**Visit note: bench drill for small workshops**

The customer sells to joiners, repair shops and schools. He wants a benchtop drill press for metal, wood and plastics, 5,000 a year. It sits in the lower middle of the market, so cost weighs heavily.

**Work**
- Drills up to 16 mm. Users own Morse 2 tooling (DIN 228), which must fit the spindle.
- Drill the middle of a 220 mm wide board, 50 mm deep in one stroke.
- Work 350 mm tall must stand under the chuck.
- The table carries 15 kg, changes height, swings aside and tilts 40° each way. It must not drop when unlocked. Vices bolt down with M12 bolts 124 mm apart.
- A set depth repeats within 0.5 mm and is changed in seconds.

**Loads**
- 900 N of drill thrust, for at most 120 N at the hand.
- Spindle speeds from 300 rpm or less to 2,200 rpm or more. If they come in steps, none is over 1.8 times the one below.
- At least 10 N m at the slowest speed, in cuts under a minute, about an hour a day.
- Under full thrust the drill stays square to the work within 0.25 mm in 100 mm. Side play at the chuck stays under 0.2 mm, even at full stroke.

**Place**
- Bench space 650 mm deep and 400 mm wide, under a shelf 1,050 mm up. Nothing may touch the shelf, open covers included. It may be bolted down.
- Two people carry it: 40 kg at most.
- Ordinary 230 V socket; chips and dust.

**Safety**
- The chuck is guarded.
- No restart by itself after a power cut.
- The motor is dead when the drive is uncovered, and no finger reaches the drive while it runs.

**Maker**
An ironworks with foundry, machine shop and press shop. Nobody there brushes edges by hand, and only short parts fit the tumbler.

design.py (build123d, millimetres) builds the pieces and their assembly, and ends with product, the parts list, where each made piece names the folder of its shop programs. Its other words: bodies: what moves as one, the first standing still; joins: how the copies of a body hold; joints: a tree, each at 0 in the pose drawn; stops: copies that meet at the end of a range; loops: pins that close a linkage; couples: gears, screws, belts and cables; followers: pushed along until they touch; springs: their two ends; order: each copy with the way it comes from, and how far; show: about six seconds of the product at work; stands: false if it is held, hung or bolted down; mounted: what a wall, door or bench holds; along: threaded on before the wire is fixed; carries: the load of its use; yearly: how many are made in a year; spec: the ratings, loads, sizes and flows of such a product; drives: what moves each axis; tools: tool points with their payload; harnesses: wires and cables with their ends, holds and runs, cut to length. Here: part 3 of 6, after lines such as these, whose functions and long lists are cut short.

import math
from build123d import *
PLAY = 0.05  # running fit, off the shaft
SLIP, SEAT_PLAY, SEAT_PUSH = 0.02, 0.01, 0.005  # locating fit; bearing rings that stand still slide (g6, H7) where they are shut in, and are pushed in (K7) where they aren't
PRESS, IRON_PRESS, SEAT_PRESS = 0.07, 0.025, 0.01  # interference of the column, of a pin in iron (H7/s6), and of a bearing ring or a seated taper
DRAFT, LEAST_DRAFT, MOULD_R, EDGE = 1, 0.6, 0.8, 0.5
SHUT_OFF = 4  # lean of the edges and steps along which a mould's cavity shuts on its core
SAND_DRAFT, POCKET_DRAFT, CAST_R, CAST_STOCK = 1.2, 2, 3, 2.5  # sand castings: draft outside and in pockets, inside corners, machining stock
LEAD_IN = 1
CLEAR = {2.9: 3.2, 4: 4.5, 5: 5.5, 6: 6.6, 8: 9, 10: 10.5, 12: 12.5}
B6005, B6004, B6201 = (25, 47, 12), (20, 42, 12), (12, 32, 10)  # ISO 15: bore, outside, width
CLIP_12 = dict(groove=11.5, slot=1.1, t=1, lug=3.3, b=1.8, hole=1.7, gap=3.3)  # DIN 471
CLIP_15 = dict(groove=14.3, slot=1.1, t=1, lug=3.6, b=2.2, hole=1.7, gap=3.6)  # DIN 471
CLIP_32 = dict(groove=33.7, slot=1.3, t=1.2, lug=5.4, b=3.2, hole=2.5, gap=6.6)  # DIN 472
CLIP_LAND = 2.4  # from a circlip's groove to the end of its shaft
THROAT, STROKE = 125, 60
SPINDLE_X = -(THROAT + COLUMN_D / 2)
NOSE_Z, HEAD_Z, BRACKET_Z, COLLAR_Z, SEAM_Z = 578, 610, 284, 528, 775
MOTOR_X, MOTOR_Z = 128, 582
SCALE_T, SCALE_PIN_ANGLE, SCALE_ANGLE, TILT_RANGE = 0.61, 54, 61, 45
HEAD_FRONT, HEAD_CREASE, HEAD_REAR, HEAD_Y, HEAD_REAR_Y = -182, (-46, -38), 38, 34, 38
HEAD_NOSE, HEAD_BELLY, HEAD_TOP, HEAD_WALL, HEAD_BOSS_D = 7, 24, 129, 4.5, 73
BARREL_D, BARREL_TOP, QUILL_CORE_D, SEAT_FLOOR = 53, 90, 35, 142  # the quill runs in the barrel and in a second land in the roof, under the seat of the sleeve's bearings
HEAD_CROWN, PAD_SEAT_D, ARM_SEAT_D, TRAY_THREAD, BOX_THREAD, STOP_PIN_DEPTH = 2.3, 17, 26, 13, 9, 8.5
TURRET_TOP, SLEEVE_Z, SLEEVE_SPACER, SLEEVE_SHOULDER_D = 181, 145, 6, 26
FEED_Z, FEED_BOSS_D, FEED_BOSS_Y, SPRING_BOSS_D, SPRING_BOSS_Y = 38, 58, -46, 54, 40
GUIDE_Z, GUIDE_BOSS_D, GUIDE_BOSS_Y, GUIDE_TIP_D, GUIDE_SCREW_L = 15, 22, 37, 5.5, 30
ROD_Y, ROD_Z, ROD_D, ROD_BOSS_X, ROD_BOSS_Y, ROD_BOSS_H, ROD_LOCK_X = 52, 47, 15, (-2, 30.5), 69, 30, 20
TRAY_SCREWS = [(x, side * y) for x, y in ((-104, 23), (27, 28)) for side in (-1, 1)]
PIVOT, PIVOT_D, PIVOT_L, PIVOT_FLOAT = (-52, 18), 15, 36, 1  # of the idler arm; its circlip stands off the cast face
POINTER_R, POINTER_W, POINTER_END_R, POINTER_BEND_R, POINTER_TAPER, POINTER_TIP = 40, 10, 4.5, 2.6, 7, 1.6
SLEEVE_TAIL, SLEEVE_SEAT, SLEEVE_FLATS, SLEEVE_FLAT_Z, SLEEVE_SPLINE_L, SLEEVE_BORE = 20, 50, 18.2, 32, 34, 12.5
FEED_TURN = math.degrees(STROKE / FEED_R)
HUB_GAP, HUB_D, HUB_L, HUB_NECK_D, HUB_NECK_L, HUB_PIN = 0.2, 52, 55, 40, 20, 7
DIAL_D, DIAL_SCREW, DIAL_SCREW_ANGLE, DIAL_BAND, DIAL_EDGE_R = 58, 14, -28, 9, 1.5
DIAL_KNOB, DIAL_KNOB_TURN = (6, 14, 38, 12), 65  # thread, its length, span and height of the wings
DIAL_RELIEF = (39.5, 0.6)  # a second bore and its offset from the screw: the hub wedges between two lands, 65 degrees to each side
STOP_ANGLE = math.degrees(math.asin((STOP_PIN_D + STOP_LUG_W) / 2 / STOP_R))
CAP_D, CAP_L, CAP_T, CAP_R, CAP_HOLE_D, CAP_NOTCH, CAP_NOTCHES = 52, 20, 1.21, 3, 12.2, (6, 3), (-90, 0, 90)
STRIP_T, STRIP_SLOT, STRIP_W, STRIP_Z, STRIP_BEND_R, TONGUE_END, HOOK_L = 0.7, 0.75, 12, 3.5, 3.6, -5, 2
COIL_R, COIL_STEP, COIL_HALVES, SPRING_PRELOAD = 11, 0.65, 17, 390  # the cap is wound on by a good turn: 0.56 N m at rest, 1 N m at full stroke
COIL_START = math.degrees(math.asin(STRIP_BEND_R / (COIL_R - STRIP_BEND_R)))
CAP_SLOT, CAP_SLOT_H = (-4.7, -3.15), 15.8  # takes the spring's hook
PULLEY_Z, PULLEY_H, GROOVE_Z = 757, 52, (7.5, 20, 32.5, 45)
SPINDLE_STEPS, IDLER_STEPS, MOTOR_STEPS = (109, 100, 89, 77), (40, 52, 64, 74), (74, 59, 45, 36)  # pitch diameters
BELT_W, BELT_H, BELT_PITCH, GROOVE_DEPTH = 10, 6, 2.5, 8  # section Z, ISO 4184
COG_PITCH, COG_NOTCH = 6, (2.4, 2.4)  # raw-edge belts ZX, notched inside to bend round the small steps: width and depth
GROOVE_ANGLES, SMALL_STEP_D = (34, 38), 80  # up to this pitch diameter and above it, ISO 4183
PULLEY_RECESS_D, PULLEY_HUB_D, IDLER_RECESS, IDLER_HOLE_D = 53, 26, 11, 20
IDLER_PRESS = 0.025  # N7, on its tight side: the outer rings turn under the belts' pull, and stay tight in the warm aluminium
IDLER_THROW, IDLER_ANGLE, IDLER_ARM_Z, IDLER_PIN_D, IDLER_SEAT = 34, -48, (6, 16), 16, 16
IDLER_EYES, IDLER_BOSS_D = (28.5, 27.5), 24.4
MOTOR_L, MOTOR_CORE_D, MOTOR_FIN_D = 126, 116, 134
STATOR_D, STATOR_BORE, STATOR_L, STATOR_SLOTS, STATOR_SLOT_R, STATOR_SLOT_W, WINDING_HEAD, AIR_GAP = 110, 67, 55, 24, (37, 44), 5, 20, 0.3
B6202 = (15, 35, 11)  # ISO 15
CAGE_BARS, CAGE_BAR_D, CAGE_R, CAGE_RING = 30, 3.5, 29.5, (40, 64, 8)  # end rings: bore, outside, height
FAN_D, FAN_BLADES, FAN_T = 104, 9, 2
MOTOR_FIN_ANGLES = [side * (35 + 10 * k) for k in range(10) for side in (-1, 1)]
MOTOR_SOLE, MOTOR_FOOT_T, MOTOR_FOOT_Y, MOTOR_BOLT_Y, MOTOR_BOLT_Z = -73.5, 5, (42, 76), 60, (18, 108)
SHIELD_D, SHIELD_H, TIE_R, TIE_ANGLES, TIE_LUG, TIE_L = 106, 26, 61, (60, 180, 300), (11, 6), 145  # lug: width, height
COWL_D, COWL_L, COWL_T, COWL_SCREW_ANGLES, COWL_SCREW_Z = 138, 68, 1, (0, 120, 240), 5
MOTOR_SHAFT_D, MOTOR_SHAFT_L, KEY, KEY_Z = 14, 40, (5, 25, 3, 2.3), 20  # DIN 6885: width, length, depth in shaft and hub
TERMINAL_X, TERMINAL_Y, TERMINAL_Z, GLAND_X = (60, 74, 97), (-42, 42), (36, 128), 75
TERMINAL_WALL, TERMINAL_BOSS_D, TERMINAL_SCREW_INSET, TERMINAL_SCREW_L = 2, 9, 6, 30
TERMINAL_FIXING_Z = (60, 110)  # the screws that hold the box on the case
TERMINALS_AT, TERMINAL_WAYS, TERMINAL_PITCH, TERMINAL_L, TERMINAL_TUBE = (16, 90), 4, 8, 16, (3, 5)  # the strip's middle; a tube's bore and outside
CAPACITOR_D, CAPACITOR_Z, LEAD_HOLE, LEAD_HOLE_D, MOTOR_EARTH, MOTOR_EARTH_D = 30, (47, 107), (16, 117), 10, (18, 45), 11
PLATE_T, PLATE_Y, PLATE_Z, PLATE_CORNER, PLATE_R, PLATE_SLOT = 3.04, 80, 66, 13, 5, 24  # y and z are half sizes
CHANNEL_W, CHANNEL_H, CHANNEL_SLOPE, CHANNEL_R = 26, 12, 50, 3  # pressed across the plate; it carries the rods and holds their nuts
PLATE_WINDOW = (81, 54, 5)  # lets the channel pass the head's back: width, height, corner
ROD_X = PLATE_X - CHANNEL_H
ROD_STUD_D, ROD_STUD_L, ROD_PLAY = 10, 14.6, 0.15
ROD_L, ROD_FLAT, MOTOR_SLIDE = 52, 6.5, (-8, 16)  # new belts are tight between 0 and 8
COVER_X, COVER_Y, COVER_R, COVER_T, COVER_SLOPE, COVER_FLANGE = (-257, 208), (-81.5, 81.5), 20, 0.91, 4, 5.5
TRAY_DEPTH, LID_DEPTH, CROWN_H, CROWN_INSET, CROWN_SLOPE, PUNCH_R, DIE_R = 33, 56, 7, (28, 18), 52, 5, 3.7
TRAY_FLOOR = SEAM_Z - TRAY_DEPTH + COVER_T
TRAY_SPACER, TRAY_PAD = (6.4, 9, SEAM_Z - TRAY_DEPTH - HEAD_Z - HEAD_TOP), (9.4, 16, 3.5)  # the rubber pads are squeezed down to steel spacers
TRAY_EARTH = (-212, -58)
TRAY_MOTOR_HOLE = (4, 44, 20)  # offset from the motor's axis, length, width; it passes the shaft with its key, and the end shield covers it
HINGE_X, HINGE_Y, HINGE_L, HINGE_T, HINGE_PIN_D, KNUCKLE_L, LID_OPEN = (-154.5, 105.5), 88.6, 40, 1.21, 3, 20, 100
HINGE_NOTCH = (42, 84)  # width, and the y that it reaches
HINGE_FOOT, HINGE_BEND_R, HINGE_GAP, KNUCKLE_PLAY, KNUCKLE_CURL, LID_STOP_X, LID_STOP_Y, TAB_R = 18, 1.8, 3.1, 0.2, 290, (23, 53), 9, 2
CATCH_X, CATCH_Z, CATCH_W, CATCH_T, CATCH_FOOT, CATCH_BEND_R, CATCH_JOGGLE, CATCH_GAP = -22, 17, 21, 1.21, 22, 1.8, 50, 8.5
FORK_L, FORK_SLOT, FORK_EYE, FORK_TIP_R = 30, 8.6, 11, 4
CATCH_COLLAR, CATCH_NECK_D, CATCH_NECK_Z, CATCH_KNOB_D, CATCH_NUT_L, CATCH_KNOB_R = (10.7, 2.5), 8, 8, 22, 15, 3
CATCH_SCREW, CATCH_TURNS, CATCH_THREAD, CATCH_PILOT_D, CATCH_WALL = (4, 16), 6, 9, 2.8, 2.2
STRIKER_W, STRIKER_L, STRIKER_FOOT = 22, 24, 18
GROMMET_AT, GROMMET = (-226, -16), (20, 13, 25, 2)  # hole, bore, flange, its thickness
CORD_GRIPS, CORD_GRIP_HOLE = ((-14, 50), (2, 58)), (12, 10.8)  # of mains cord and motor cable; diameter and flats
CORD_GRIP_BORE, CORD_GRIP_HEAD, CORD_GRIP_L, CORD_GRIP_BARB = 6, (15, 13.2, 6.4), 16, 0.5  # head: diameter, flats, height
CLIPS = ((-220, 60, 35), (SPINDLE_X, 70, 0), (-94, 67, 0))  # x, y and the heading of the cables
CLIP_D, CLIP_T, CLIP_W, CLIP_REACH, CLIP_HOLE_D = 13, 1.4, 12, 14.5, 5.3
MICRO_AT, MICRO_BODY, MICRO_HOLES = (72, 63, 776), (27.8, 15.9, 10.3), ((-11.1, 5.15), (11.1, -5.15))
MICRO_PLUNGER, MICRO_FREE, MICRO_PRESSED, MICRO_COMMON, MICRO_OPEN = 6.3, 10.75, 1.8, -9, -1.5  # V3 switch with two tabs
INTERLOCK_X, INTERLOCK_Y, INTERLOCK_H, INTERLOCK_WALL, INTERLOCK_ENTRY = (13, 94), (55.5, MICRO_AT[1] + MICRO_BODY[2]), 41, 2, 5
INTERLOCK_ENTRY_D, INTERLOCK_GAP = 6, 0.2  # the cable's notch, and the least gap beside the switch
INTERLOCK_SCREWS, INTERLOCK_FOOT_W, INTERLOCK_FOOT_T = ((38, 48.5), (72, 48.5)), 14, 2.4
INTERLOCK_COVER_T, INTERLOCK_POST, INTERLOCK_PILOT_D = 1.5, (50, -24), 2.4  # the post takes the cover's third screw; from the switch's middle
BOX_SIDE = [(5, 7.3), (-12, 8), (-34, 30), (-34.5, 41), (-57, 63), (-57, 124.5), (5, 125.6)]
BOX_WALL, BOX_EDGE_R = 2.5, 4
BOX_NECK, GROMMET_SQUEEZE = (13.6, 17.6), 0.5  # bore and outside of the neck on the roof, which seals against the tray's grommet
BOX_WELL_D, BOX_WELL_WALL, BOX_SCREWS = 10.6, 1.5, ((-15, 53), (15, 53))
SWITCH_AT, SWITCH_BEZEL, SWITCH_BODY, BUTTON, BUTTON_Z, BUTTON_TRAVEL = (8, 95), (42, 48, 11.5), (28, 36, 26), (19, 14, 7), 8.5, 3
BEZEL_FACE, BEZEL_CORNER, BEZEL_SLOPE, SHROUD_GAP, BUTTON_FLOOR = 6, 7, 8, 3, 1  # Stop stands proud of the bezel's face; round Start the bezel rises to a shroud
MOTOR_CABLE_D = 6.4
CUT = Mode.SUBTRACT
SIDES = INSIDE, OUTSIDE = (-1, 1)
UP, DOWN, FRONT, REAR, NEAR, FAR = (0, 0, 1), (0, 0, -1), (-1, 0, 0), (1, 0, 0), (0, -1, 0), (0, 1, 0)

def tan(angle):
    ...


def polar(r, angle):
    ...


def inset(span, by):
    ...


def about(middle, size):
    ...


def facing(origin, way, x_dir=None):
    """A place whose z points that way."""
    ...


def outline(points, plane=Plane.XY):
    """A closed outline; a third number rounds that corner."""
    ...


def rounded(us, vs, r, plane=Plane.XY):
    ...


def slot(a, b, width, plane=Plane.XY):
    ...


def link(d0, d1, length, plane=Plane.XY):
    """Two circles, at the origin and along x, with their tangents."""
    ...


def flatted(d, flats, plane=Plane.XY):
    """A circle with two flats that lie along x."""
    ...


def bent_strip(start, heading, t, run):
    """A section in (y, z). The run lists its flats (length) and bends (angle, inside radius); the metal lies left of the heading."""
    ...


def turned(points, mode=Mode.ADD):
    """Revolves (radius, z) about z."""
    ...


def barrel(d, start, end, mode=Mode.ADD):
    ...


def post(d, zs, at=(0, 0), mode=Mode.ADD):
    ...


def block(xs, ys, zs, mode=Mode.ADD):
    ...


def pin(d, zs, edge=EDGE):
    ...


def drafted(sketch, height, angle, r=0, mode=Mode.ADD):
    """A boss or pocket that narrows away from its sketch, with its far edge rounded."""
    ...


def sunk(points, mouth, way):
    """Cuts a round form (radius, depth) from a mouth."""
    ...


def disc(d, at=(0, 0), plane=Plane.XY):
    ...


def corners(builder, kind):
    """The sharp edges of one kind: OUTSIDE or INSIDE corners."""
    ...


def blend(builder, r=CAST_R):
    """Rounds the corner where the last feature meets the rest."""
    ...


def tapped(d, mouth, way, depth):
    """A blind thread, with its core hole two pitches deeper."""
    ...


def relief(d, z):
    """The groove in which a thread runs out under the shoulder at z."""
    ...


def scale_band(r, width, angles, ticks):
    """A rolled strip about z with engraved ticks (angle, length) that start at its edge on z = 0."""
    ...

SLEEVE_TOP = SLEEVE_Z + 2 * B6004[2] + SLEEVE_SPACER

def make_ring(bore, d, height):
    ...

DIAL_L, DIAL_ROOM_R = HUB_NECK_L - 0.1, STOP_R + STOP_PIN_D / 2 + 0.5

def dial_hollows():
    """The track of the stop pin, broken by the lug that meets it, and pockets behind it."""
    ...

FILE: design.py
def make_depth_dial():
    r, bore = DIAL_D / 2, HUB_NECK_D / 2
    with BuildPart() as dial:
        turned([(bore, 0), (r - SCALE_T, 0), (r - SCALE_T, DIAL_BAND), (r, DIAL_BAND), (r, DIAL_L, DIAL_EDGE_R), (bore, DIAL_L)])
        dial_hollows()
        post(DIAL_RELIEF[0], (0, DIAL_L), (-DIAL_RELIEF[1], 0), CUT)
        barrel(DIAL_KNOB[0], (0, 0, DIAL_SCREW), (r, 0, DIAL_SCREW), CUT)
    return dial.part


DIAL_TURN = 360 - 2 * STOP_ANGLE
DIAL_ZERO = 180 - DIAL_TURN
DEPTH_BAND = dict(r=DIAL_D / 2 - SCALE_T, width=DIAL_BAND, angles=inset((DIAL_ZERO, 180), -5), ticks=[(DIAL_ZERO + FEED_TURN * k / STROKE, 3 if k % 5 else 6) for k in range(STROKE + 1)])


def make_depth_scale():
    """One tick for each millimetre that the quill has left to go; the zero reaches the pointer as the dial's lug meets the stop pin."""
    with BuildPart() as strip:
        scale_band(**DEPTH_BAND)
    return strip.part


POINTER_FINGER, POINTER_H = POINTER_R - DIAL_D / 2 - 1, -FEED_BOSS_Y - HEAD_Y + 2


def make_pointer():
    """A tab under its screw, with a finger bent up beside the dial."""
    finger, top, half, tip = POINTER_FINGER, POINTER_H, POINTER_W / 2, POINTER_TIP / 2
    with BuildPart() as pointer:
        extrude(outline([(-half, 0), (finger, 0, POINTER_BEND_R + COVER_T), (finger, top), (finger - COVER_T, top), (finger - COVER_T, COVER_T, POINTER_BEND_R), (-half, COVER_T)], Plane.XZ), half, both=True)
        extrude(outline([(-half, 0), (half, 0), (half, top - POINTER_TAPER), (tip, top), (-tip, top), (-half, top - POINTER_TAPER)], Plane.YZ), finger, both=True, mode=Mode.INTERSECT)
        fillet(pointer.edges().filter_by(Axis.Z).group_by(Axis.X)[0], POINTER_END_R)
        post(CLEAR[4], (0, COVER_T), mode=CUT)
    return pointer.part


def make_spring_cap():
    r, hole = CAP_D / 2, CAP_HOLE_D / 2
    with BuildPart() as cap:
        turned([(r - CAP_T, 0), (r, 0), (r, CAP_L, CAP_R + CAP_T), (hole, CAP_L), (hole, CAP_L - CAP_T), (r - CAP_T, CAP_L - CAP_T, CAP_R)])
        with Locations(*[Rot(0, 0, angle) for angle in CAP_NOTCHES]):
            block(about(r, 6), about(0, CAP_NOTCH[0]), (0, CAP_NOTCH[1]), CUT)
        block(about(-r, 6), CAP_SLOT, (0, CAP_SLOT_H), CUT)
    return cap.part


def make_return_spring():
    """A spiral of half turns between a tongue in the shaft's slot and a hook through the cap."""
    bend = (COIL_R - STRIP_BEND_R) * math.cos(math.radians(COIL_START))
    with BuildPart() as spring:
        with BuildSketch():
            with BuildLine():
                ends = []
                for out in about(0, STRIP_T):
                    tongue = Line((TONGUE_END, -out), (bend, -out))
                    turn = JernArc(tongue @ 1, tongue % 1, STRIP_BEND_R + out, 90 + COIL_START)
                    for k in range(COIL_HALVES):
                        turn = JernArc(turn @ 1, turn % 1, COIL_R + k * COIL_STEP + out, 180 if k else 180 - COIL_START)
                    hook = JernArc(turn @ 1, turn % 1, STRIP_BEND_R - out, -180)
                    ends.append((tongue @ 0, Line(hook @ 1, hook @ 1 + (hook % 1) * HOOK_L) @ 1))
                for pair in zip(*ends):
                    Line(*pair)
            make_face()
        extrude(amount=STRIP_W, dir=UP)
    return spring.part


# ======== Belt drive

def pulley_lands(steps):
    """(outside radius, lower edge, upper edge) of each step; a groove lies against the shoulder of the next larger step."""
    edges = [z + BELT_W / 2 for z in GROOVE_Z[:-1]] if steps[0] < steps[-1] else [z - BELT_W / 2 for z in GROOVE_Z[1:]]
    return [(d / 2 + BELT_PITCH, low, high) for d, low, high in zip(steps, [0, *edges], [*edges, PULLEY_H])]


def groove_width(d, depth):
    """Of the groove on the pitch diameter d, that far below the rim."""
    return BELT_W - 2 * depth * tan(GROOVE_ANGLES[d > SMALL_STEP_D] / 2)


def pulley_rim(steps):
    """The outside of a four-step pulley, from its underside up."""
    points = []
    for d, (r, low, high), z in zip(steps, pulley_lands(steps), GROOVE_Z):
        points += [(r, low), (r, z - BELT_W / 2), *[(r - GROOVE_DEPTH, edge) for edge in about(z, groove_width(d, GROOVE_DEPTH))], (r, z + BELT_W / 2), (r, high)]
    return list(dict.fromkeys(points))


PULLEY_HUB_Z, PULLEY_FLAT_Z, PULLEY_RECESS_Z = (HEAD_Z + z - PULLEY_Z for z in (SLEEVE_TOP, SLEEVE_Z + SLEEVE_FLAT_Z + 1, SLEEVE_Z + SLEEVE_SEAT))
SPINDLE_HOLLOW = [(PULLEY_HUB_D / 2 + 1.5, 41, 3), (27.5, 41, 3), (39.5, 20, 10), (44, 0)]  # as cast


def make_spindle_pulley():
    recess, bore = PULLEY_RECESS_D / 2, B6004[0] + PLAY
    with BuildPart() as pulley:
        turned([*pulley_rim(SPINDLE_STEPS), (recess, PULLEY_H), (recess, PULLEY_RECESS_Z), (0, PULLEY_RECESS_Z), (0, PULLEY_FLAT_Z), (bore / 2, PULLEY_FLAT_Z),
                (bore / 2, PULLEY_HUB_Z + EDGE), (bore / 2 + EDGE, PULLEY_HUB_Z), (PULLEY_HUB_D / 2, PULLEY_HUB_Z), *SPINDLE_HOLLOW])
        extrude(flatted(bore, SLEEVE_FLATS + PLAY), PULLEY_H, mode=CUT)  # takes the flats of the drive sleeve
    return pulley.part


IDLER_CLIP_Z = IDLER_SEAT + 2 * B6201[2]
IDLER_BORE = [(PULLEY_RECESS_D, PULLEY_H), (PULLEY_RECESS_D, PULLEY_H - IDLER_RECESS), (B6201[1] + 2 * EDGE, PULLEY_H - IDLER_RECESS), (B6201[1] - IDLER_PRESS, PULLEY_H - IDLER_RECESS - EDGE),
              (B6201[1] - IDLER_PRESS, IDLER_SEAT), (PULLEY_HUB_D, IDLER_SEAT), (IDLER_HOLE_D, IDLER_SEAT - 4), (IDLER_HOLE_D, 0)]  # diameter, z


def make_idler_pulley():
    with BuildPart() as pulley:
        turned([*pulley_rim(IDLER_STEPS), *[(d / 2, z) for d, z in IDLER_BORE]])
        post(CLIP_32["groove"], (IDLER_CLIP_Z, IDLER_CLIP_Z + CLIP_32["slot"]), mode=CUT)
    return pulley.part


def make_motor_pulley():
    bore = (MOTOR_SHAFT_D + SLIP) / 2
    with BuildPart() as pulley:
        turned([*pulley_rim(MOTOR_STEPS), (bore + LEAD_IN, PULLEY_H), (bore, PULLEY_H - LEAD_IN), (bore, LEAD_IN), (bore + LEAD_IN, 0)])
        block((0, MOTOR_SHAFT_D / 2 + KEY[3]), about(0, KEY[0]), (0, PULLEY_H), CUT)  # DIN 6885 keyway
        barrel(6, (0, 0, GROOVE_Z[1]), (MOTOR_STEPS[0], 0, GROOVE_Z[1]), CUT)
    return pulley.part


def idler_arm_casting(stock=0):
    """Parted at its top; the stock lies there and under the boss."""
    low, high = IDLER_ARM_Z
    with BuildPart() as arm:
        drafted(link(*[d + 2 * stock * tan(POCKET_DRAFT) for d in IDLER_EYES], IDLER_THROW, Plane.XY.offset(high + stock)), low - high - stock, POCKET_DRAFT)
        drafted(disc(IDLER_BOSS_D, plane=Plane.XY.offset(low)), -low - stock, POCKET_DRAFT)
        fillet(corners(arm, INSIDE), 1.6)
    return arm.part


def make_idler_arm():
    with BuildPart() as arm:
        add(idler_arm_casting())
        post(PIVOT_D, (0, IDLER_ARM_Z[1]), mode=CUT)
        post(B6201[0], (0, IDLER_ARM_Z[1]), (IDLER_THROW, 0), CUT)
    return arm.part


def clip_groove(clip, z):
    """The groove of a shaft circlip, from z up."""
    floor, top = clip["groove"] / 2, z + clip["slot"]
    turned([(floor, z), (2 * floor, z), (2 * floor, top), (floor, top)], CUT)


PIVOT_GROOVE = -PIVOT_L - PIVOT_FLOAT - CLIP_15["slot"]
PIVOT_END = PIVOT_GROOVE - CLIP_LAND


def make_idler_pivot():
    """A circlip under the head's boss keeps it in its bore."""
    with BuildPart() as pivot:
        pin(PIVOT_D - PLAY, (PIVOT_END, 1))
        pin(PIVOT_D + IRON_PRESS, (0, IDLER_ARM_Z[1]))
        clip_groove(CLIP_15, PIVOT_GROOVE)
    return pivot.part


IDLER_SHOULDER = PULLEY_Z + IDLER_SEAT - HEAD_Z - HEAD_TOP - IDLER_ARM_Z[1]
IDLER_GROOVE = IDLER_SHOULDER + 2 * B6201[2]
IDLER_AXLE_Z = (IDLER_ARM_Z[0] - IDLER_ARM_Z[1], IDLER_GROOVE + CLIP_12["slot"] + CLIP_LAND)


def make_idler_axle():
    """z = 0 is the shoulder that stands on the arm."""
    with BuildPart() as axle:
        pin(B6201[0] + IRON_PRESS, (IDLER_AXLE_Z[0], 1))
        post(IDLER_PIN_D, (0, IDLER_SHOULDER))
        pin(B6201[0] - SEAT_PLAY, (IDLER_SHOULDER - 1, IDLER_AXLE_Z[1]))
        clip_groove(CLIP_12, IDLER_GROOVE)
    return axle.part


def make_belt(d0, d1, length):
    """Section ZX, round pulleys at the origin and along x; its flanks keep the angle that they have on the larger one."""
    low, angle = groove_width(max(d0, d1), BELT_H) / 2, math.degrees(math.acos((d0 - d1) / 2 / length))
    start = Plane((*polar(d0 / 2, -angle), 0), x_dir=(*polar(1, -angle), 0), z_dir=(*polar(1, 90 - angle), 0))
    cord, inside = link(d0, d1, length).wire(), link(*[d + 2 * (BELT_PITCH - BELT_H) for d in (d0, d1)], length).wire()
    cogs, (width, depth) = round(cord.length / COG_PITCH), COG_NOTCH
    with BuildPart() as belt:
        sweep(outline([(BELT_PITCH, -BELT_W / 2), (BELT_PITCH, BELT_W / 2), (BELT_PITCH - BELT_H, low), (BELT_PITCH - BELT_H, -low)], start), cord)
        with BuildSketch():
            with Locations(*[facing(inside @ (k / cogs), UP, inside % (k / cogs)) for k in range(cogs)]):
                SlotOverall(2 * depth, width, rotation=90)
        extrude(amount=BELT_W, both=True, mode=CUT)
    return belt.part


# ======== Motor and its mount

MOTOR_BOLTS = [(side * MOTOR_BOLT_Y, z) for z in MOTOR_BOLT_Z for side in SIDES]
PLATE_SLOTS = [[(y, MOTOR_Z + z + end - HEAD_Z - ROD_Z) for end in (0, PLATE_SLOT)] for y, z in MOTOR_BOLTS]


def plate_face(skin, reach=PLATE_Z):
    """(y, z) along the plate's section, skin behind the face that looks at the head."""
    shift = skin * tan(CHANNEL_SLOPE / 2)
    half = [(CHANNEL_W / 2 - shift, skin - CHANNEL_H, CHANNEL_R + PLATE_T - skin), (CHANNEL_W / 2 + CHANNEL_H / tan(CHANNEL_SLOPE) - shift, skin, CHANNEL_R + skin), (reach, skin)]
    return [*[(-y, *rest) for y, *rest in half[::-1]], *half]


def make_motor_plate():
    """Lies in its own XY plane, x across the machine, about the line of the rods."""
    with BuildPart() as plate:
        extrude(outline([*plate_face(0), *plate_face(PLATE_T)[::-1]], Plane.YZ), PLATE_Y, both=True)
        chamfer(plate.edges().filter_by(Axis.Z), PLATE_CORNER)
        fillet(plate.edges().filter_by(Axis.Z), PLATE_R)
        extrude(rounded(*[about(0, size) for size in PLATE_WINDOW[:2]], PLATE_WINDOW[2]), CHANNEL_H, both=True, mode=CUT)
        for side in SIDES:  # the rods find their places in these holes before their nuts are tightened
            post(CLEAR[ROD_STUD_D], (-CHANNEL_H, 0), (side * ROD_Y, 0), CUT)
        for ends in PLATE_SLOTS:  # to level the pulleys
            extrude(slot(*ends, CLEAR[8]), PLATE_T, mode=CUT)
    return plate.part


ROD_FLAT_Z = [ROD_X - ROD_LOCK_X + end + side * GUIDE_TIP_D / 2 for end, side in zip(MOTOR_SLIDE, SIDES)]


def make_motor_rod():
    """z = 0 lies on the plate; the ends of the flat stop the slide on the lock screw."""
    with BuildPart() as rod:
        post(ROD_D - ROD_PLAY, (0, ROD_L))
        chamfer(rod.edges().sort_by(Axis.Z)[-1], LEAD_IN)
        pin(ROD_STUD_D, (-ROD_STUD_L, LEAD_IN), LEAD_IN)
        relief(ROD_STUD_D, 0)
        block((ROD_FLAT, ROD_D), about(0, ROD_D), ROD_FLAT_Z, CUT)
    return rod.part


TERMINAL_FLOOR = TERMINAL_X[0] + TERMINAL_WALL
MOTOR_EARTH_X = TERMINAL_FLOOR + 2
TERMINAL_SCREWS = [(y, z) for y in inset(TERMINAL_Y, TERMINAL_SCREW_INSET) for z in inset(TERMINAL_Z, TERMINAL_SCREW_INSET)]


def make_motor_case():
    """Finned aluminium case with its feet, and an earth boss that stands in the terminal box."""
    top = MOTOR_SOLE + MOTOR_FOOT_T
    with BuildPart() as case:
        with BuildSketch():
            Circle(MOTOR_CORE_D / 2)
            with Locations(*[Rot(0, 0, angle) * Pos(MOTOR_FIN_D / 2 - 7, 0) for angle in MOTOR_FIN_ANGLES]):
                SlotOverall(14, 2.6)
            for side in SIDES:
                inner, outer = (side * y for y in MOTOR_FOOT_Y)
                add(outline([(MOTOR_SOLE, inner), (MOTOR_SOLE, outer), (top, outer), (top, inner + side * 6, 2), (-32, inner + side * 4), (-40, inner - side * 4)]))
            add(rounded((40, TERMINAL_X[0]), about(0, 48), 1))
            Circle(STATOR_D / 2, mode=CUT)
        extrude(amount=MOTOR_L)
        for y, z in MOTOR_BOLTS:
            barrel(CLEAR[8], (MOTOR_SOLE, y, z), (top, y, z), CUT)
        barrel(LEAD_HOLE_D, (0, *LEAD_HOLE), (TERMINAL_FLOOR, *LEAD_HOLE), CUT)
        barrel(MOTOR_EARTH_D, (TERMINAL_X[0], *MOTOR_EARTH), (MOTOR_EARTH_X, *MOTOR_EARTH))
        tapped(4, (MOTOR_EARTH_X, *MOTOR_EARTH), FRONT, BOX_THREAD - 1)
        for z in TERMINAL_FIXING_Z:
            barrel(4, (0, 0, z), (TERMINAL_FLOOR, 0, z), CUT)
    return case.part


STATOR_Z = about(MOTOR_L / 2, STATOR_L)


def stator_slots():
    with BuildSketch(Plane.XY.offset(MOTOR_L / 2)) as sketch:
        with PolarLocations(0, STATOR_SLOTS):
            add(slot(*[(r, 0) for r in STATOR_SLOT_R], STATOR_SLOT_W))
    return sketch.sketch


def make_motor_stator():
    with BuildPart() as stack:
        post(STATOR_D, STATOR_Z)
        post(STATOR_BORE, STATOR_Z, mode=CUT)
        extrude(stator_slots(), STATOR_L, both=True, mode=CUT)
    return stack.part


def make_motor_winding():
    """Main and auxiliary coils: their sides in the slots, and the two heads."""
    (inner, outer), root = inset(STATOR_SLOT_R, -STATOR_SLOT_W / 2 - 0.3), STATOR_Z[1] + 3
    with BuildPart() as winding:
        turned([(inner, root), (outer, root), (outer + 5, root + WINDING_HEAD, 6), (inner, root + WINDING_HEAD, 6)])
        mirror(about=Plane.XY.offset(MOTOR_L / 2))
        extrude(stator_slots(), root - MOTOR_L / 2, both=True)
    return winding.part


SHIELD_SEAT = SHIELD_H - 4 - B6202[2]


def make_motor_shield():
    """Its spigot centres it in the case."""
    r, hole, seat, floor, spigot, (width, high) = SHIELD_D / 2, B6202[0] / 2 + 0.25, B6202[1] / 2, SHIELD_SEAT + B6202[2], STATOR_D / 2, TIE_LUG
    with BuildPart() as shield:
        turned([(r - 1, -3), (spigot, -3), (spigot, 0), (MOTOR_CORE_D / 2, 0), (MOTOR_CORE_D / 2, 3), (r + 1, 3), (r - 1, SHIELD_H, 5), (hole, SHIELD_H), (hole, floor + 1), (seat - 2, floor + 1),
                (seat - 2, floor), (seat, floor), (seat, SHIELD_SEAT), (seat + 4, SHIELD_SEAT), (seat + 4, floor), (r - 4, floor, 2)])
        with PolarLocations(0, 6):  # ribs
            block((seat + 2, r - 2), about(0, 2.5), (SHIELD_SEAT + 3, floor + 1))
        for angle in TIE_ANGLES:
            extrude(slot(polar(r + 4, angle), polar(TIE_R, angle), width), high)
            post(CLEAR[5], (0, high), polar(TIE_R, angle), CUT)
    return shield.part


def make_motor_fan_shield():
    """With three lugs for the cowl."""
    r = COWL_D / 2 - COWL_T
    with BuildPart() as shield:
        add(make_motor_shield())
        with Locations(*[Rot(0, 0, angle) for angle in COWL_SCREW_ANGLES]):
            block((SHIELD_D / 2 - 1, r + 1), about(0, TIE_LUG[0]), (0, 2 * COWL_SCREW_Z))
            tapped(4, (r + 1, 0, COWL_SCREW_Z), FRONT, BOX_THREAD + 1)
        post(2 * r, (-SHIELD_H, SHIELD_H), mode=Mode.INTERSECT)
    return shield.part


def make_motor_cowl():
    r, inner = COWL_D / 2, COWL_D / 2 - COWL_T
    with BuildPart() as cowl:
        turned([(0, -COWL_L), (r, -COWL_L, 28), (r, 0), (inner, 0), (inner, COWL_T - COWL_L, 28 - COWL_T), (0, COWL_T - COWL_L)])
        with Locations(*[(10 * i, 10 * j, -COWL_L) for i in range(-3, 4) for j in range(-3, 4) if math.hypot(i, j) < 3.5]):  # air inlet
            Box(7, 7, 4, mode=CUT)
        for angle in COWL_SCREW_ANGLES:
            barrel(CLEAR[4], (0, 0, -COWL_SCREW_Z), (*polar(COWL_D, angle), -COWL_SCREW_Z), CUT)
    return cowl.part


def cage_bars(mode):
    with PolarLocations(CAGE_R, CAGE_BARS):
        post(CAGE_BAR_D, STATOR_Z, mode=mode)


def make_motor_rotor():
    """The shaft with its laminated core."""
    shoulder = PULLEY_Z - MOTOR_Z
    with BuildPart() as rotor:
        post(B6202[0], (12 - COWL_L, shoulder))
        post(B6202[0] + 3, inset((0, MOTOR_L), -SHIELD_SEAT))
        pin(MOTOR_SHAFT_D, (shoulder - 1, shoulder + MOTOR_SHAFT_L))
        post(STATOR_BORE - 2 * AIR_GAP, STATOR_Z)
        cage_bars(CUT)
        extrude(slot(*[(0, shoulder + z) for z in about(KEY_Z, KEY[1] - KEY[0])], KEY[0], Plane.YZ.offset(MOTOR_SHAFT_D / 2 - KEY[2])), 5, mode=CUT)
    return rotor.part

def make_motor_cage():
    """Bars and end rings, cast into the core."""
    with BuildPart() as cage:
        cage_bars(Mode.ADD)
        with Locations((0, 0, STATOR_Z[0] - CAGE_RING[2]), (0, 0, STATOR_Z[1])):
            add(make_ring(*CAGE_RING))
    return cage.part


def make_motor_fan():
    """Draws air through the cowl and throws it along the fins."""
    back = -SHIELD_H - 4
    with BuildPart() as fan:
        post(FAN_D, (back, back - FAN_T))
        post(B6202[0] + 7, (back, 14 - COWL_L))
        with PolarLocations(0, FAN_BLADES):
            block((9, FAN_D / 2 - 2), about(0, FAN_T), (back - 1, 16 - COWL_L))
        post(B6202[0], (0, -COWL_L), mode=CUT)
    return fan.part


def terminal_room(x):
    """The inside of box and lid, with a screw boss in each corner."""
    with BuildSketch(Plane.YZ.offset(x)) as room:
        add(rounded(inset(TERMINAL_Y, TERMINAL_WALL), inset(TERMINAL_Z, TERMINAL_WALL), TERMINAL_BOSS_D / 2))
        with Locations(*TERMINAL_SCREWS):
            Circle(TERMINAL_BOSS_D / 2, mode=CUT)
    return room.sketch


def make_terminal_box():
    """With its gland."""
    back, seam, _ = TERMINAL_X
    low = TERMINAL_Z[0]
    with BuildPart() as box:
        extrude(rounded(TERMINAL_Y, TERMINAL_Z, 4, Plane.YZ.offset(back)), seam - back)
        extrude(terminal_room(TERMINAL_FLOOR), seam - back, mode=CUT)
        block((TERMINAL_FLOOR, GLAND_X + 15), about(0, 28), (low - 6, low + TERMINAL_WALL))
        with Locations((GLAND_X, 0, 0)):
            post(16, (low - 10, low - 6))
        extrude(outline([polar(11, 60 * k) for k in range(6)], Plane((GLAND_X, 0, low - 21))), 11)
        post(MOTOR_CABLE_D, (low - 21, low + TERMINAL_WALL), (GLAND_X, 0), CUT)
        for d, place in ((LEAD_HOLE_D, LEAD_HOLE), (MOTOR_EARTH_D + 1, MOTOR_EARTH), *[(CLEAR[4], (0, z)) for z in TERMINAL_FIXING_Z]):
            barrel(d, (back, *place), (TERMINAL_FLOOR, *place), CUT)
        for place in TERMINAL_SCREWS:
            barrel(4, (seam, *place), (TERMINAL_FLOOR, *place), CUT)
    return box.part


def make_terminal_block():
    """Four ways about its middle, for Z, U1, U2 and P."""
    with BuildPart() as strip:
        block((TERMINAL_FLOOR - GLAND_X, TERMINAL_PITCH), about(0, TERMINAL_WAYS * TERMINAL_PITCH), about(0, TERMINAL_L))
        with GridLocations(1, TERMINAL_PITCH, 1, TERMINAL_WAYS):
            post(TERMINAL_TUBE[1], about(0, TERMINAL_L), mode=CUT)
            for z in about(0, TERMINAL_L / 2):
                barrel(4.5, (0, 0, z), (TERMINAL_PITCH, 0, z), CUT)
    return strip.part


def make_terminal_tube():
    """With its two clamping screws."""
    bore, d = TERMINAL_TUBE
    with BuildPart() as tube:
        post(d, about(0, TERMINAL_L))
        for z in about(0, TERMINAL_L / 2):
            barrel(2.5, (0, 0, z), (d, 0, z))
            barrel(4, (d - 1, 0, z), (d + 1, 0, z))
            block((d, d + 1), about(0, d), about(z, 0.8), CUT)
        post(bore, about(0, TERMINAL_L), mode=CUT)
    return tube.part


def make_run_capacitor():
    with BuildPart() as can:
        pin(CAPACITOR_D, CAPACITOR_Z, 2 * EDGE)
    return can.part


def make_terminal_lid():
    _, seam, top = TERMINAL_X
    with BuildPart() as lid:
        extrude(rounded(inset(TERMINAL_Y, -1), inset(TERMINAL_Z, -1), 5, Plane.YZ.offset(seam)), top - seam, taper=2)
        fillet(lid.edges().group_by(Axis.X)[-1], 2)
        extrude(terminal_room(seam), top - seam - TERMINAL_WALL, mode=CUT)
        block((seam, GLAND_X + 15), about(0, 28), about(TERMINAL_Z[0], 4), CUT)
        for place in TERMINAL_SCREWS:
            barrel(CLEAR[4], (seam, *place), (top, *place), CUT)
    return lid.part


# ======== Belt cover

def cover_form(depth, crown, skin, flange):
    """What a drawn pan encloses, skin inside its outer face, with the plate of its rim on z = 0; the tray's depth is negative."""
    rim, top = COVER_T - skin, abs(depth) - skin
    with BuildPart(mode=Mode.PRIVATE) as form:
        drafted(rounded(inset(COVER_X, skin), inset(COVER_Y, skin), COVER_R - skin), top, COVER_SLOPE, PUNCH_R - skin)
        if crown:
            shift = skin * tan(45 - CROWN_SLOPE / 2)
            drafted(rounded(inset(COVER_X, CROWN_INSET[0] + shift), inset(COVER_Y, CROWN_INSET[1] + shift), COVER_R - shift, Plane.XY.offset(top)), crown, CROWN_SLOPE, PUNCH_R - skin)
        extrude(rounded(inset(COVER_X, -flange), inset(COVER_Y, -flange), COVER_R + flange, Plane.XY.offset(rim)), -COVER_T)
        fillet(corners(form, INSIDE), DIE_R + skin)
    return form.part if depth > 0 else form.part.rotate(Axis.X, 180)


def cover_pan(depth, crown=0):
    add(cover_form(depth, crown, 0, COVER_FLANGE))
    add(cover_form(depth, crown, COVER_T, COVER_FLANGE + 1), mode=CUT)


def hinge_notches(sides):
    for x in HINGE_X:
        for side in sides:
            block(about(x, HINGE_NOTCH[0]), (side * HINGE_NOTCH[1], side * HINGE_Y), (-3, 3), CUT)


def wall_y(z, skin=0.0):
    """Half the cover's width at a height above or below the seam, skin inside its outer face."""
    return COVER_Y[1] - abs(z) * tan(COVER_SLOPE) - skin


CLIP_SCREWS = [tuple(Vector(x, y) + polar(CLIP_REACH, heading - 90))[:2] for x, y, heading in CLIPS]
TRAY_HOLES = [(BARREL_D + 5, [(SPINDLE_X, 0)]), (ARM_SEAT_D + 10, [PIVOT]), (CLEAR[6], TRAY_SCREWS), (GROMMET[0], [GROMMET_AT]), (CLEAR[5], CLIP_SCREWS), (CLEAR[4], [*INTERLOCK_SCREWS, TRAY_EARTH])]
LID_SCREW = Pos(CATCH_X, -wall_y(CATCH_Z), CATCH_Z) * Rot(90 - COVER_SLOPE, 0, 0)


def make_belt_tray():
    floor = (-TRAY_DEPTH, 2 - TRAY_DEPTH)
    offset, length, width = TRAY_MOTOR_HOLE
    with BuildPart() as tray:
        cover_pan(-TRAY_DEPTH)
        hinge_notches(SIDES)
        extrude(slot(*[(x, 0) for x in about(MOTOR_X + offset, length - width)], width, Plane.XY.offset(floor[0])), 2, mode=CUT)
        for d, places in TRAY_HOLES:
            with Locations(*places):
                post(d, floor, mode=CUT)
        for place in CORD_GRIPS:
            extrude(flatted(*CORD_GRIP_HOLE, Plane((*place, floor[0]))), 2, mode=CUT)
    return tray.part


def make_belt_lid():
    with BuildPart() as lid:
        cover_pan(LID_DEPTH, CROWN_H)
        hinge_notches([1])
        with Locations(LID_SCREW):
            post(CLEAR[CATCH_SCREW[0]], (-2, 2), mode=CUT)
    return lid.part


def hinge_strip(bore, reach, *more):
    """Down the cover's wall and out over its rim, to reach from the pin on the x axis."""
    corner, angle = Vector(wall_y(bore / 2) - HINGE_Y, bore / 2), 90 - COVER_SLOPE
    setback = (HINGE_BEND_R + HINGE_T) * tan(angle / 2)
    return dict(start=tuple(corner + polar(HINGE_FOOT, 180 - angle))[:2], heading=-angle, t=HINGE_T, run=[HINGE_FOOT - setback, (angle, HINGE_BEND_R), reach - corner.X - setback, *more])


def knuckle_strip(bore):
    return hinge_strip(bore, 0, (-KNUCKLE_CURL, bore / 2))


def lid_stop_strip():
    """The finger that the open lid's wall comes to lie on."""
    lean = LID_OPEN - COVER_SLOPE - 90
    top = (HINGE_Y - COVER_Y[1]) * math.cos(math.radians(COVER_SLOPE)) / math.cos(math.radians(lean)) - LID_STOP_Y * tan(lean)
    return hinge_strip(HINGE_PIN_D, LID_STOP_Y - 2 * HINGE_T, (-90, HINGE_T), top + HINGE_PIN_D / 2 - HINGE_T)


def strip_between(strip, xs):
    extrude(Pos(min(xs), 0, 0) * bent_strip(**strip), abs(xs[1] - xs[0]), dir=REAR)


def tab_corners(builder, axis):
    """The two short edges at the end that lies furthest along the axis."""
    return builder.edges().filter_by(lambda edge: edge.length < 1.5 * HINGE_T and edge.geom_type == GeomType.LINE).sort_by(axis)[-2:]


def make_tray_hinge():
    """Drawn foot up, like the lid's."""
    with BuildPart() as leaf:
        strip_between(hinge_strip(HINGE_PIN_D, -HINGE_GAP), about(0, 2 * LID_STOP_X[1]))
        for side in SIDES:
            strip_between(knuckle_strip(HINGE_PIN_D), (side * KNUCKLE_L / 2, side * HINGE_L / 2))
            strip_between(lid_stop_strip(), [side * x for x in LID_STOP_X])
        fillet(tab_corners(leaf, Axis.Z), TAB_R)
    return leaf.part


def make_lid_hinge():
    bore = HINGE_PIN_D + KNUCKLE_PLAY
    with BuildPart() as leaf:
        strip_between(hinge_strip(bore, -HINGE_GAP), about(0, HINGE_L))
        strip_between(knuckle_strip(bore), about(0, KNUCKLE_L - 2 * KNUCKLE_PLAY))
        fillet(tab_corners(leaf, Axis.Z), TAB_R)
    return leaf.part


CATCH_SETBACKS = (CATCH_BEND_R + CATCH_T) * tan(COVER_SLOPE + CATCH_JOGGLE / 2), CATCH_BEND_R * tan(CATCH_JOGGLE / 2)
CATCH_STRIP = dict(start=(wall_y(CATCH_FOOT, COVER_T) - COVER_Y[1], -CATCH_FOOT), heading=90 - COVER_SLOPE, t=CATCH_T, run=[
    CATCH_FOOT / math.cos(math.radians(COVER_SLOPE)) - CATCH_SETBACKS[0], (2 * COVER_SLOPE + CATCH_JOGGLE, CATCH_BEND_R),
    CATCH_GAP / math.sin(math.radians(CATCH_JOGGLE)) - sum(CATCH_SETBACKS), (-CATCH_JOGGLE, CATCH_BEND_R), FORK_L - CATCH_GAP / tan(CATCH_JOGGLE) - CATCH_SETBACKS[1]])
FORK = [(CATCH_W / 2, FORK_L, FORK_TIP_R), (FORK_SLOT / 2, FORK_L, TAB_R), (FORK_SLOT / 2, CATCH_Z)]  # one prong: across, and along the lid's wall from the seam


def make_lid_catch():
    """A fork inside the tray's near wall; its slot passes the neck of the catch nut, and its eye takes the collar. y = 0 is the wall's outside at the seam."""
    half, wall = [(CATCH_W, -2 * CATCH_FOOT), (CATCH_W, CATCH_Z), (CATCH_W / 2, CATCH_Z), *FORK], Plane((0, -COVER_T, 0), REAR, (0, *polar(1, 180 + COVER_SLOPE)))
    with BuildPart() as catch:
        strip_between(CATCH_STRIP, about(0, CATCH_W))
        fillet(tab_corners(catch, -Axis.Z), TAB_R)
        extrude(outline([*half, *[(-x, *rest) for x, *rest in half[::-1]]], wall), CATCH_W, both=True, mode=Mode.INTERSECT)
        extrude(disc(FORK_EYE, (0, CATCH_Z), wall), CATCH_W, mode=CUT)
    return catch.part


def catch_cores():
    """The pilot for the screw and the hollow of the knob."""
    floor, neck, room = CATCH_NECK_Z + CATCH_WALL + EDGE, CATCH_NECK_D / 2, CATCH_KNOB_D / 2 - CATCH_WALL
    lean = (CATCH_NUT_L - floor) * tan(POCKET_DRAFT)
    with BuildPart() as pilot:
        drafted(disc(CATCH_PILOT_D), CATCH_NUT_L - CATCH_WALL, LEAST_DRAFT, MOULD_R)
    with BuildPart() as hollow:
        turned([(neck - lean, CATCH_NUT_L), (neck, floor, 1.5 * MOULD_R), (room - lean, floor, 1.5 * MOULD_R), (room, CATCH_NUT_L)])
    return pilot.part, hollow.part


def catch_moulding():
    collar, land, neck, knob = CATCH_COLLAR[0] / 2, CATCH_COLLAR[1], CATCH_NECK_D / 2, CATCH_KNOB_D / 2
    with BuildPart() as nut:
        turned([(0, 0), (collar, 0), (collar, land), (neck, land + collar - neck, 1.5 * MOULD_R), (neck, CATCH_NECK_Z, 1.5 * MOULD_R), (knob, CATCH_NECK_Z + EDGE, CATCH_KNOB_R),
                (knob, CATCH_NUT_L, 1.5 * MOULD_R), (0, CATCH_NUT_L)])
        add(catch_cores(), mode=CUT)
    return nut.part


def make_catch_nut():
    """Fast on the end of the lid screw. Driven home, the screw puts its collar into the fork's eye; backed out, it is kept in the lid by that collar."""
    with BuildPart() as nut:
        add(catch_moulding())
        tapped(CATCH_SCREW[0], (0, 0, 0), UP, CATCH_THREAD)
    return nut.part


STRIKER_Z = MICRO_AT[2] + MICRO_FREE - MICRO_PRESSED - SEAM_Z
STRIKER_SETBACK = 2 * HINGE_T * tan(45 + COVER_SLOPE / 2)
STRIKER_STRIP = dict(start=(-STRIKER_L, 0), heading=0, t=HINGE_T, run=[STRIKER_L - STRIKER_SETBACK, (90 + COVER_SLOPE, HINGE_T), STRIKER_FOOT - STRIKER_SETBACK])


def make_lid_striker():
    """A soft tab, which is bent to set the switching point. z = 0 is the face that presses the interlock; y = 0 is the lid's wall there."""
    with BuildPart() as striker:
        strip_between(STRIKER_STRIP, about(0, STRIKER_W))
        fillet([*tab_corners(striker, Axis.Z), *tab_corners(striker, -Axis.Y)], TAB_R)
    return striker.part


INTERLOCK_XS, (INTERLOCK_BACK, INTERLOCK_FRONT) = ([v - middle for v in span] for span, middle in zip((INTERLOCK_X, INTERLOCK_Y), MICRO_AT))
INTERLOCK_FEET = [(x - MICRO_AT[0], y - MICRO_AT[1]) for x, y in INTERLOCK_SCREWS]


def interlock_core():
    """The room inside, with the gap in the roof that the switch fills, the cable entry and three screw bosses."""
    middle, mouth = MICRO_AT[2] - TRAY_FLOOR, Plane.XZ.offset(-INTERLOCK_FRONT)
    with BuildPart() as room:
        drafted(rounded(inset(INTERLOCK_XS, INTERLOCK_WALL), inset((0, INTERLOCK_H), INTERLOCK_WALL), 1.5, mouth), INTERLOCK_FRONT - INTERLOCK_BACK - INTERLOCK_WALL, DRAFT, 1)
        drafted(rounded(about(0, MICRO_BODY[0] + 2 * (INTERLOCK_GAP + INTERLOCK_FRONT * tan(SHUT_OFF))), (middle, INTERLOCK_H + 3), 1, mouth), INTERLOCK_FRONT, SHUT_OFF)
        notch, wall = INTERLOCK_FRONT - 5, Plane.YZ.offset(INTERLOCK_XS[0] - 1).shift_origin((INTERLOCK_XS[0] - 1, 5, middle - INTERLOCK_ENTRY))
        extrude(link(INTERLOCK_ENTRY_D, INTERLOCK_ENTRY_D + 2 * notch * tan(SHUT_OFF), notch, wall), 2 * INTERLOCK_WALL + 1)
        for (u, v), seat in (*[(hole, 0) for hole in MICRO_HOLES], (INTERLOCK_POST, INTERLOCK_FRONT)):
            floor = seat - INTERLOCK_BACK - INTERLOCK_WALL
            sunk([(0, 0), (3, 0), (3 + floor * tan(DRAFT), floor, MOULD_R), (4.5, floor), (0, floor + 1)], (-u, seat, middle + v), NEAR)
            drafted(disc(INTERLOCK_PILOT_D, (-u, middle + v), Plane.XZ.offset(-seat)), seat - INTERLOCK_BACK, LEAST_DRAFT)
    return room.part


def make_interlock_box():
    """Encloses the lid switch; its cover faces the tray's wall. The origin lies on the tray's floor under the switch."""
    back = Plane.XZ.offset(-INTERLOCK_BACK)
    with BuildPart() as box:
        drafted(rounded(INTERLOCK_XS, (-INTERLOCK_H, INTERLOCK_H), 3.5, Plane.XZ.offset(-INTERLOCK_FRONT)), INTERLOCK_FRONT - INTERLOCK_BACK, DRAFT, 2.5)
        for x, y in INTERLOCK_FEET:
            drafted(rounded(about(x, INTERLOCK_FOOT_W), about(0, 2 * INTERLOCK_FOOT_T), 1.2, back), INTERLOCK_BACK - y + INTERLOCK_FOOT_W / 2, LEAST_DRAFT, 1)
        fillet(corners(box, INSIDE), MOULD_R)
        split(bisect_by=Plane.XY)
        add(interlock_core(), mode=CUT)
        with Locations(*INTERLOCK_FEET):
            post(CLEAR[4], (0, INTERLOCK_FOOT_T), mode=CUT)
    return box.part


INTERLOCK_COVER = ([-x for x in INTERLOCK_XS[::-1]], [TRAY_FLOOR + z - MICRO_AT[2] for z in (EDGE, INTERLOCK_H)], 3.5)  # its spans from the switch's middle, and its corners


def make_interlock_cover():
    """Shuts the box over the switch and its terminals."""
    with BuildPart() as cover:
        extrude(rounded(*INTERLOCK_COVER), INTERLOCK_COVER_T)
        with Locations(*MICRO_HOLES, INTERLOCK_POST):
            post(CLEAR[2.9], (0, INTERLOCK_COVER_T), mode=CUT)
    return cover.part


def make_microswitch_body():
    length, height, thick = MICRO_BODY
    with BuildPart() as body:
        extrude(rounded(about(0, length), about(0, height), 1), thick)
        with Locations(*MICRO_HOLES):
            post(3.1, (0, thick), mode=CUT)
        block(about(0, 14), about(0, 8), about(thick, 0.5), CUT)
        barrel(3.4, (MICRO_PLUNGER, height / 2 - 6, thick / 2), (MICRO_PLUNGER, height, thick / 2), CUT)
        block(about(MICRO_COMMON, 0.5), (0, -height / 2 - 8), about(thick / 2, 4.8))
        block((length / 2, length / 2 + 8), about(MICRO_OPEN, 0.5), about(thick / 2, 4.8))
    return body.part


def make_microswitch_plunger():
    with BuildPart() as plunger:
        barrel(3.2, *[(MICRO_PLUNGER, y, MICRO_BODY[2] / 2) for y in (MICRO_FREE - 6, MICRO_FREE)])
        fillet(plunger.edges().group_by(Axis.Y)[-1], 1)
    return plunger.part


def make_tray_pad():
    return make_ring(*TRAY_PAD)


def make_grommet():
    hole, bore, flange = (d / 2 for d in GROMMET[:3])
    lip = GROMMET[3]
    with BuildPart() as grommet:
        turned([(bore, lip, 0.4), (flange, lip, 0.8), (flange, 0), (hole, 0), (hole, -COVER_T), (flange, -COVER_T), (flange, -COVER_T - lip, 0.8), (bore, -COVER_T - lip, 0.4)])
    return grommet.part


def make_cord_grip():
    """Its two halves close on the cable and snap into the tray's floor; the head seats on z = 0."""
    (d, flats), (across, head_flats, high) = [size - 4 * PLAY for size in CORD_GRIP_HOLE], CORD_GRIP_HEAD
    r, barb, neck, tail = d / 2, CORD_GRIP_HOLE[0] / 2 + CORD_GRIP_BARB, -COVER_T - 2 * PLAY, high - CORD_GRIP_L
    with BuildPart() as bush:
        turned([(0, 0), (r, 0), (r, neck), (barb, neck), (r - LEAD_IN, tail), (0, tail)])
        block(about(0, across), about(0, flats), (tail, 0), Mode.INTERSECT)
        extrude(flatted(across, head_flats), high)
        fillet(bush.edges().group_by(Axis.Z)[-1], MOULD_R)
        post(CORD_GRIP_BORE, (tail, high), mode=CUT)
        block(about(0, across), about(0, 0.3), (tail, 0), CUT)
    return bush.part


def make_cable_clip():
    """The cables run along y; its legs are screwed shut at +x."""
    middle, half = CLIP_D / 2 + CLIP_T, CLIP_W / 2
    with BuildPart() as clip:
        barrel(2 * middle, (0, -half, middle), (0, half, middle))
        extrude(outline([(0, -half), (CLIP_REACH + half, -half, 4), (CLIP_REACH + half, half, 4), (0, half)]), 2 * CLIP_T)
        barrel(CLIP_D, (0, -half, middle), (0, half, middle), CUT)
        post(CLIP_HOLE_D, (0, 2 * CLIP_T), (CLIP_REACH, 0), CUT)
    return clip.part


# ======== Switch

BOX_FRONT, BOX_ROOF = min(x for x, _ in BOX_SIDE), max(z for _, z in BOX_SIDE) - BOX_WALL
NECK_AT, NECK_TOP = (GROMMET_AT[0] - HEAD_FRONT, GROMMET_AT[1]), SEAM_Z - TRAY_DEPTH - GROMMET[3] + GROMMET_SQUEEZE - HEAD_Z


def box_form(wall):
    with BuildPart(mode=Mode.PRIVATE) as form:
        with BuildSketch(Plane.XZ):
            Polygon(*BOX_SIDE, align=None)
            if wall:
                offset(amount=-wall, kind=Kind.INTERSECTION)
        extrude(amount=HEAD_Y + 1, both=True)
        half, lean = HEAD_Y - wall, -BOX_FRONT * tan(DRAFT)
        extrude(outline([(0, -half), (0, half), (BOX_FRONT, half - lean), (BOX_FRONT, lean - half)]), HEAD_TOP, dir=UP, mode=Mode.INTERSECT)
        fillet(form.edges().filter_by_position(Axis.X, BOX_FRONT - 1, -1), BOX_EDGE_R - wall)
    return form.part


def box_core():
    """The room inside, with the switch's cut-out and the walls of the screw wells."""
    with BuildPart() as room:
        add(box_form(BOX_WALL))
        for place in BOX_SCREWS:
            drafted(disc(BOX_WELL_D + 2 * BOX_WELL_WALL, place, Plane.YZ), BOX_FRONT, -DRAFT, mode=CUT)
        fillet(corners(room, OUTSIDE).filter_by_position(Axis.X, BOX_FRONT, -1), MOULD_R)
        extrude(rounded(*[about(middle, size + 0.2) for middle, size in zip(SWITCH_AT, SWITCH_BODY)], 1, Plane.YZ.offset(BOX_FRONT)), 2 * BOX_WALL)
    return room.part


def make_switch_box():
    """Shut all round against the head's face; the cables come in through the neck alone."""
    hole, well, mouth = CLEAR[4] / 2, BOX_WELL_D / 2, Plane.XY.offset(NECK_TOP)
    with BuildPart() as box:
        add(box_form(0))
        drafted(disc(BOX_NECK[1], NECK_AT, mouth), BOX_ROOF - NECK_TOP, -DRAFT)
        blend(box, MOULD_R)
        drafted(disc(BOX_NECK[0], NECK_AT, mouth), BOX_ROOF - BOX_WALL - NECK_TOP, DRAFT, mode=CUT)
        add(box_core(), mode=CUT)
        for place in BOX_SCREWS:
            sunk([(0, 0), (hole, 0), (hole, BOX_WALL), (well, BOX_WALL, 1.5 * MOULD_R), (well - BOX_FRONT * tan(DRAFT), -BOX_FRONT), (0, -BOX_FRONT)], (0, *place), FRONT)
    return box.part


SWITCH_TABS = {"L": (-8, 10), "N": (0, 10), "A": (8, 10), "T1": (-8, -4), "T2": (0, -4)}


def make_switch_body():
    """Two-pole no-volt release that snaps into its cut-out; z = 0 is the panel's face."""
    (width, height, proud), (across, high, deep) = SWITCH_BEZEL, SWITCH_BODY
    with BuildPart() as body:
        with BuildSketch() as bezel:
            Rectangle(width, height)
            chamfer(bezel.vertices(), BEZEL_CORNER)
        extrude(amount=proud, taper=BEZEL_SLOPE)
        block(about(0, width), (-height, 0), (BEZEL_FACE, proud), CUT)
        extrude(rounded(about(0, BUTTON[0] + 2 * SHROUD_GAP), (-height, BUTTON_Z + BUTTON[1] / 2 + SHROUD_GAP), SHROUD_GAP, Plane.XY.offset(BEZEL_FACE)), proud, mode=CUT)
        fillet(body.edges().group_by(Axis.Z)[-1], MOULD_R)
        extrude(rounded(about(0, across), about(0, high), 1), -deep)
        for side in SIDES:
            extrude(rounded(about(0, BUTTON[0] + 0.2), about(side * BUTTON_Z, BUTTON[1] + 0.2), 2, Plane.XY.offset(BUTTON_FLOOR)), proud, mode=CUT)
            extrude(outline([(side * high / 2, -BOX_WALL), (side * (high / 2 + 0.7), -BOX_WALL), (side * high / 2, -9)], Plane.YZ), 5, both=True)  # barbs
        with Locations(*SWITCH_TABS.values()):
            block(about(0, 0.8), about(0, 6.3), (-deep - 8, -deep))
    return body.part
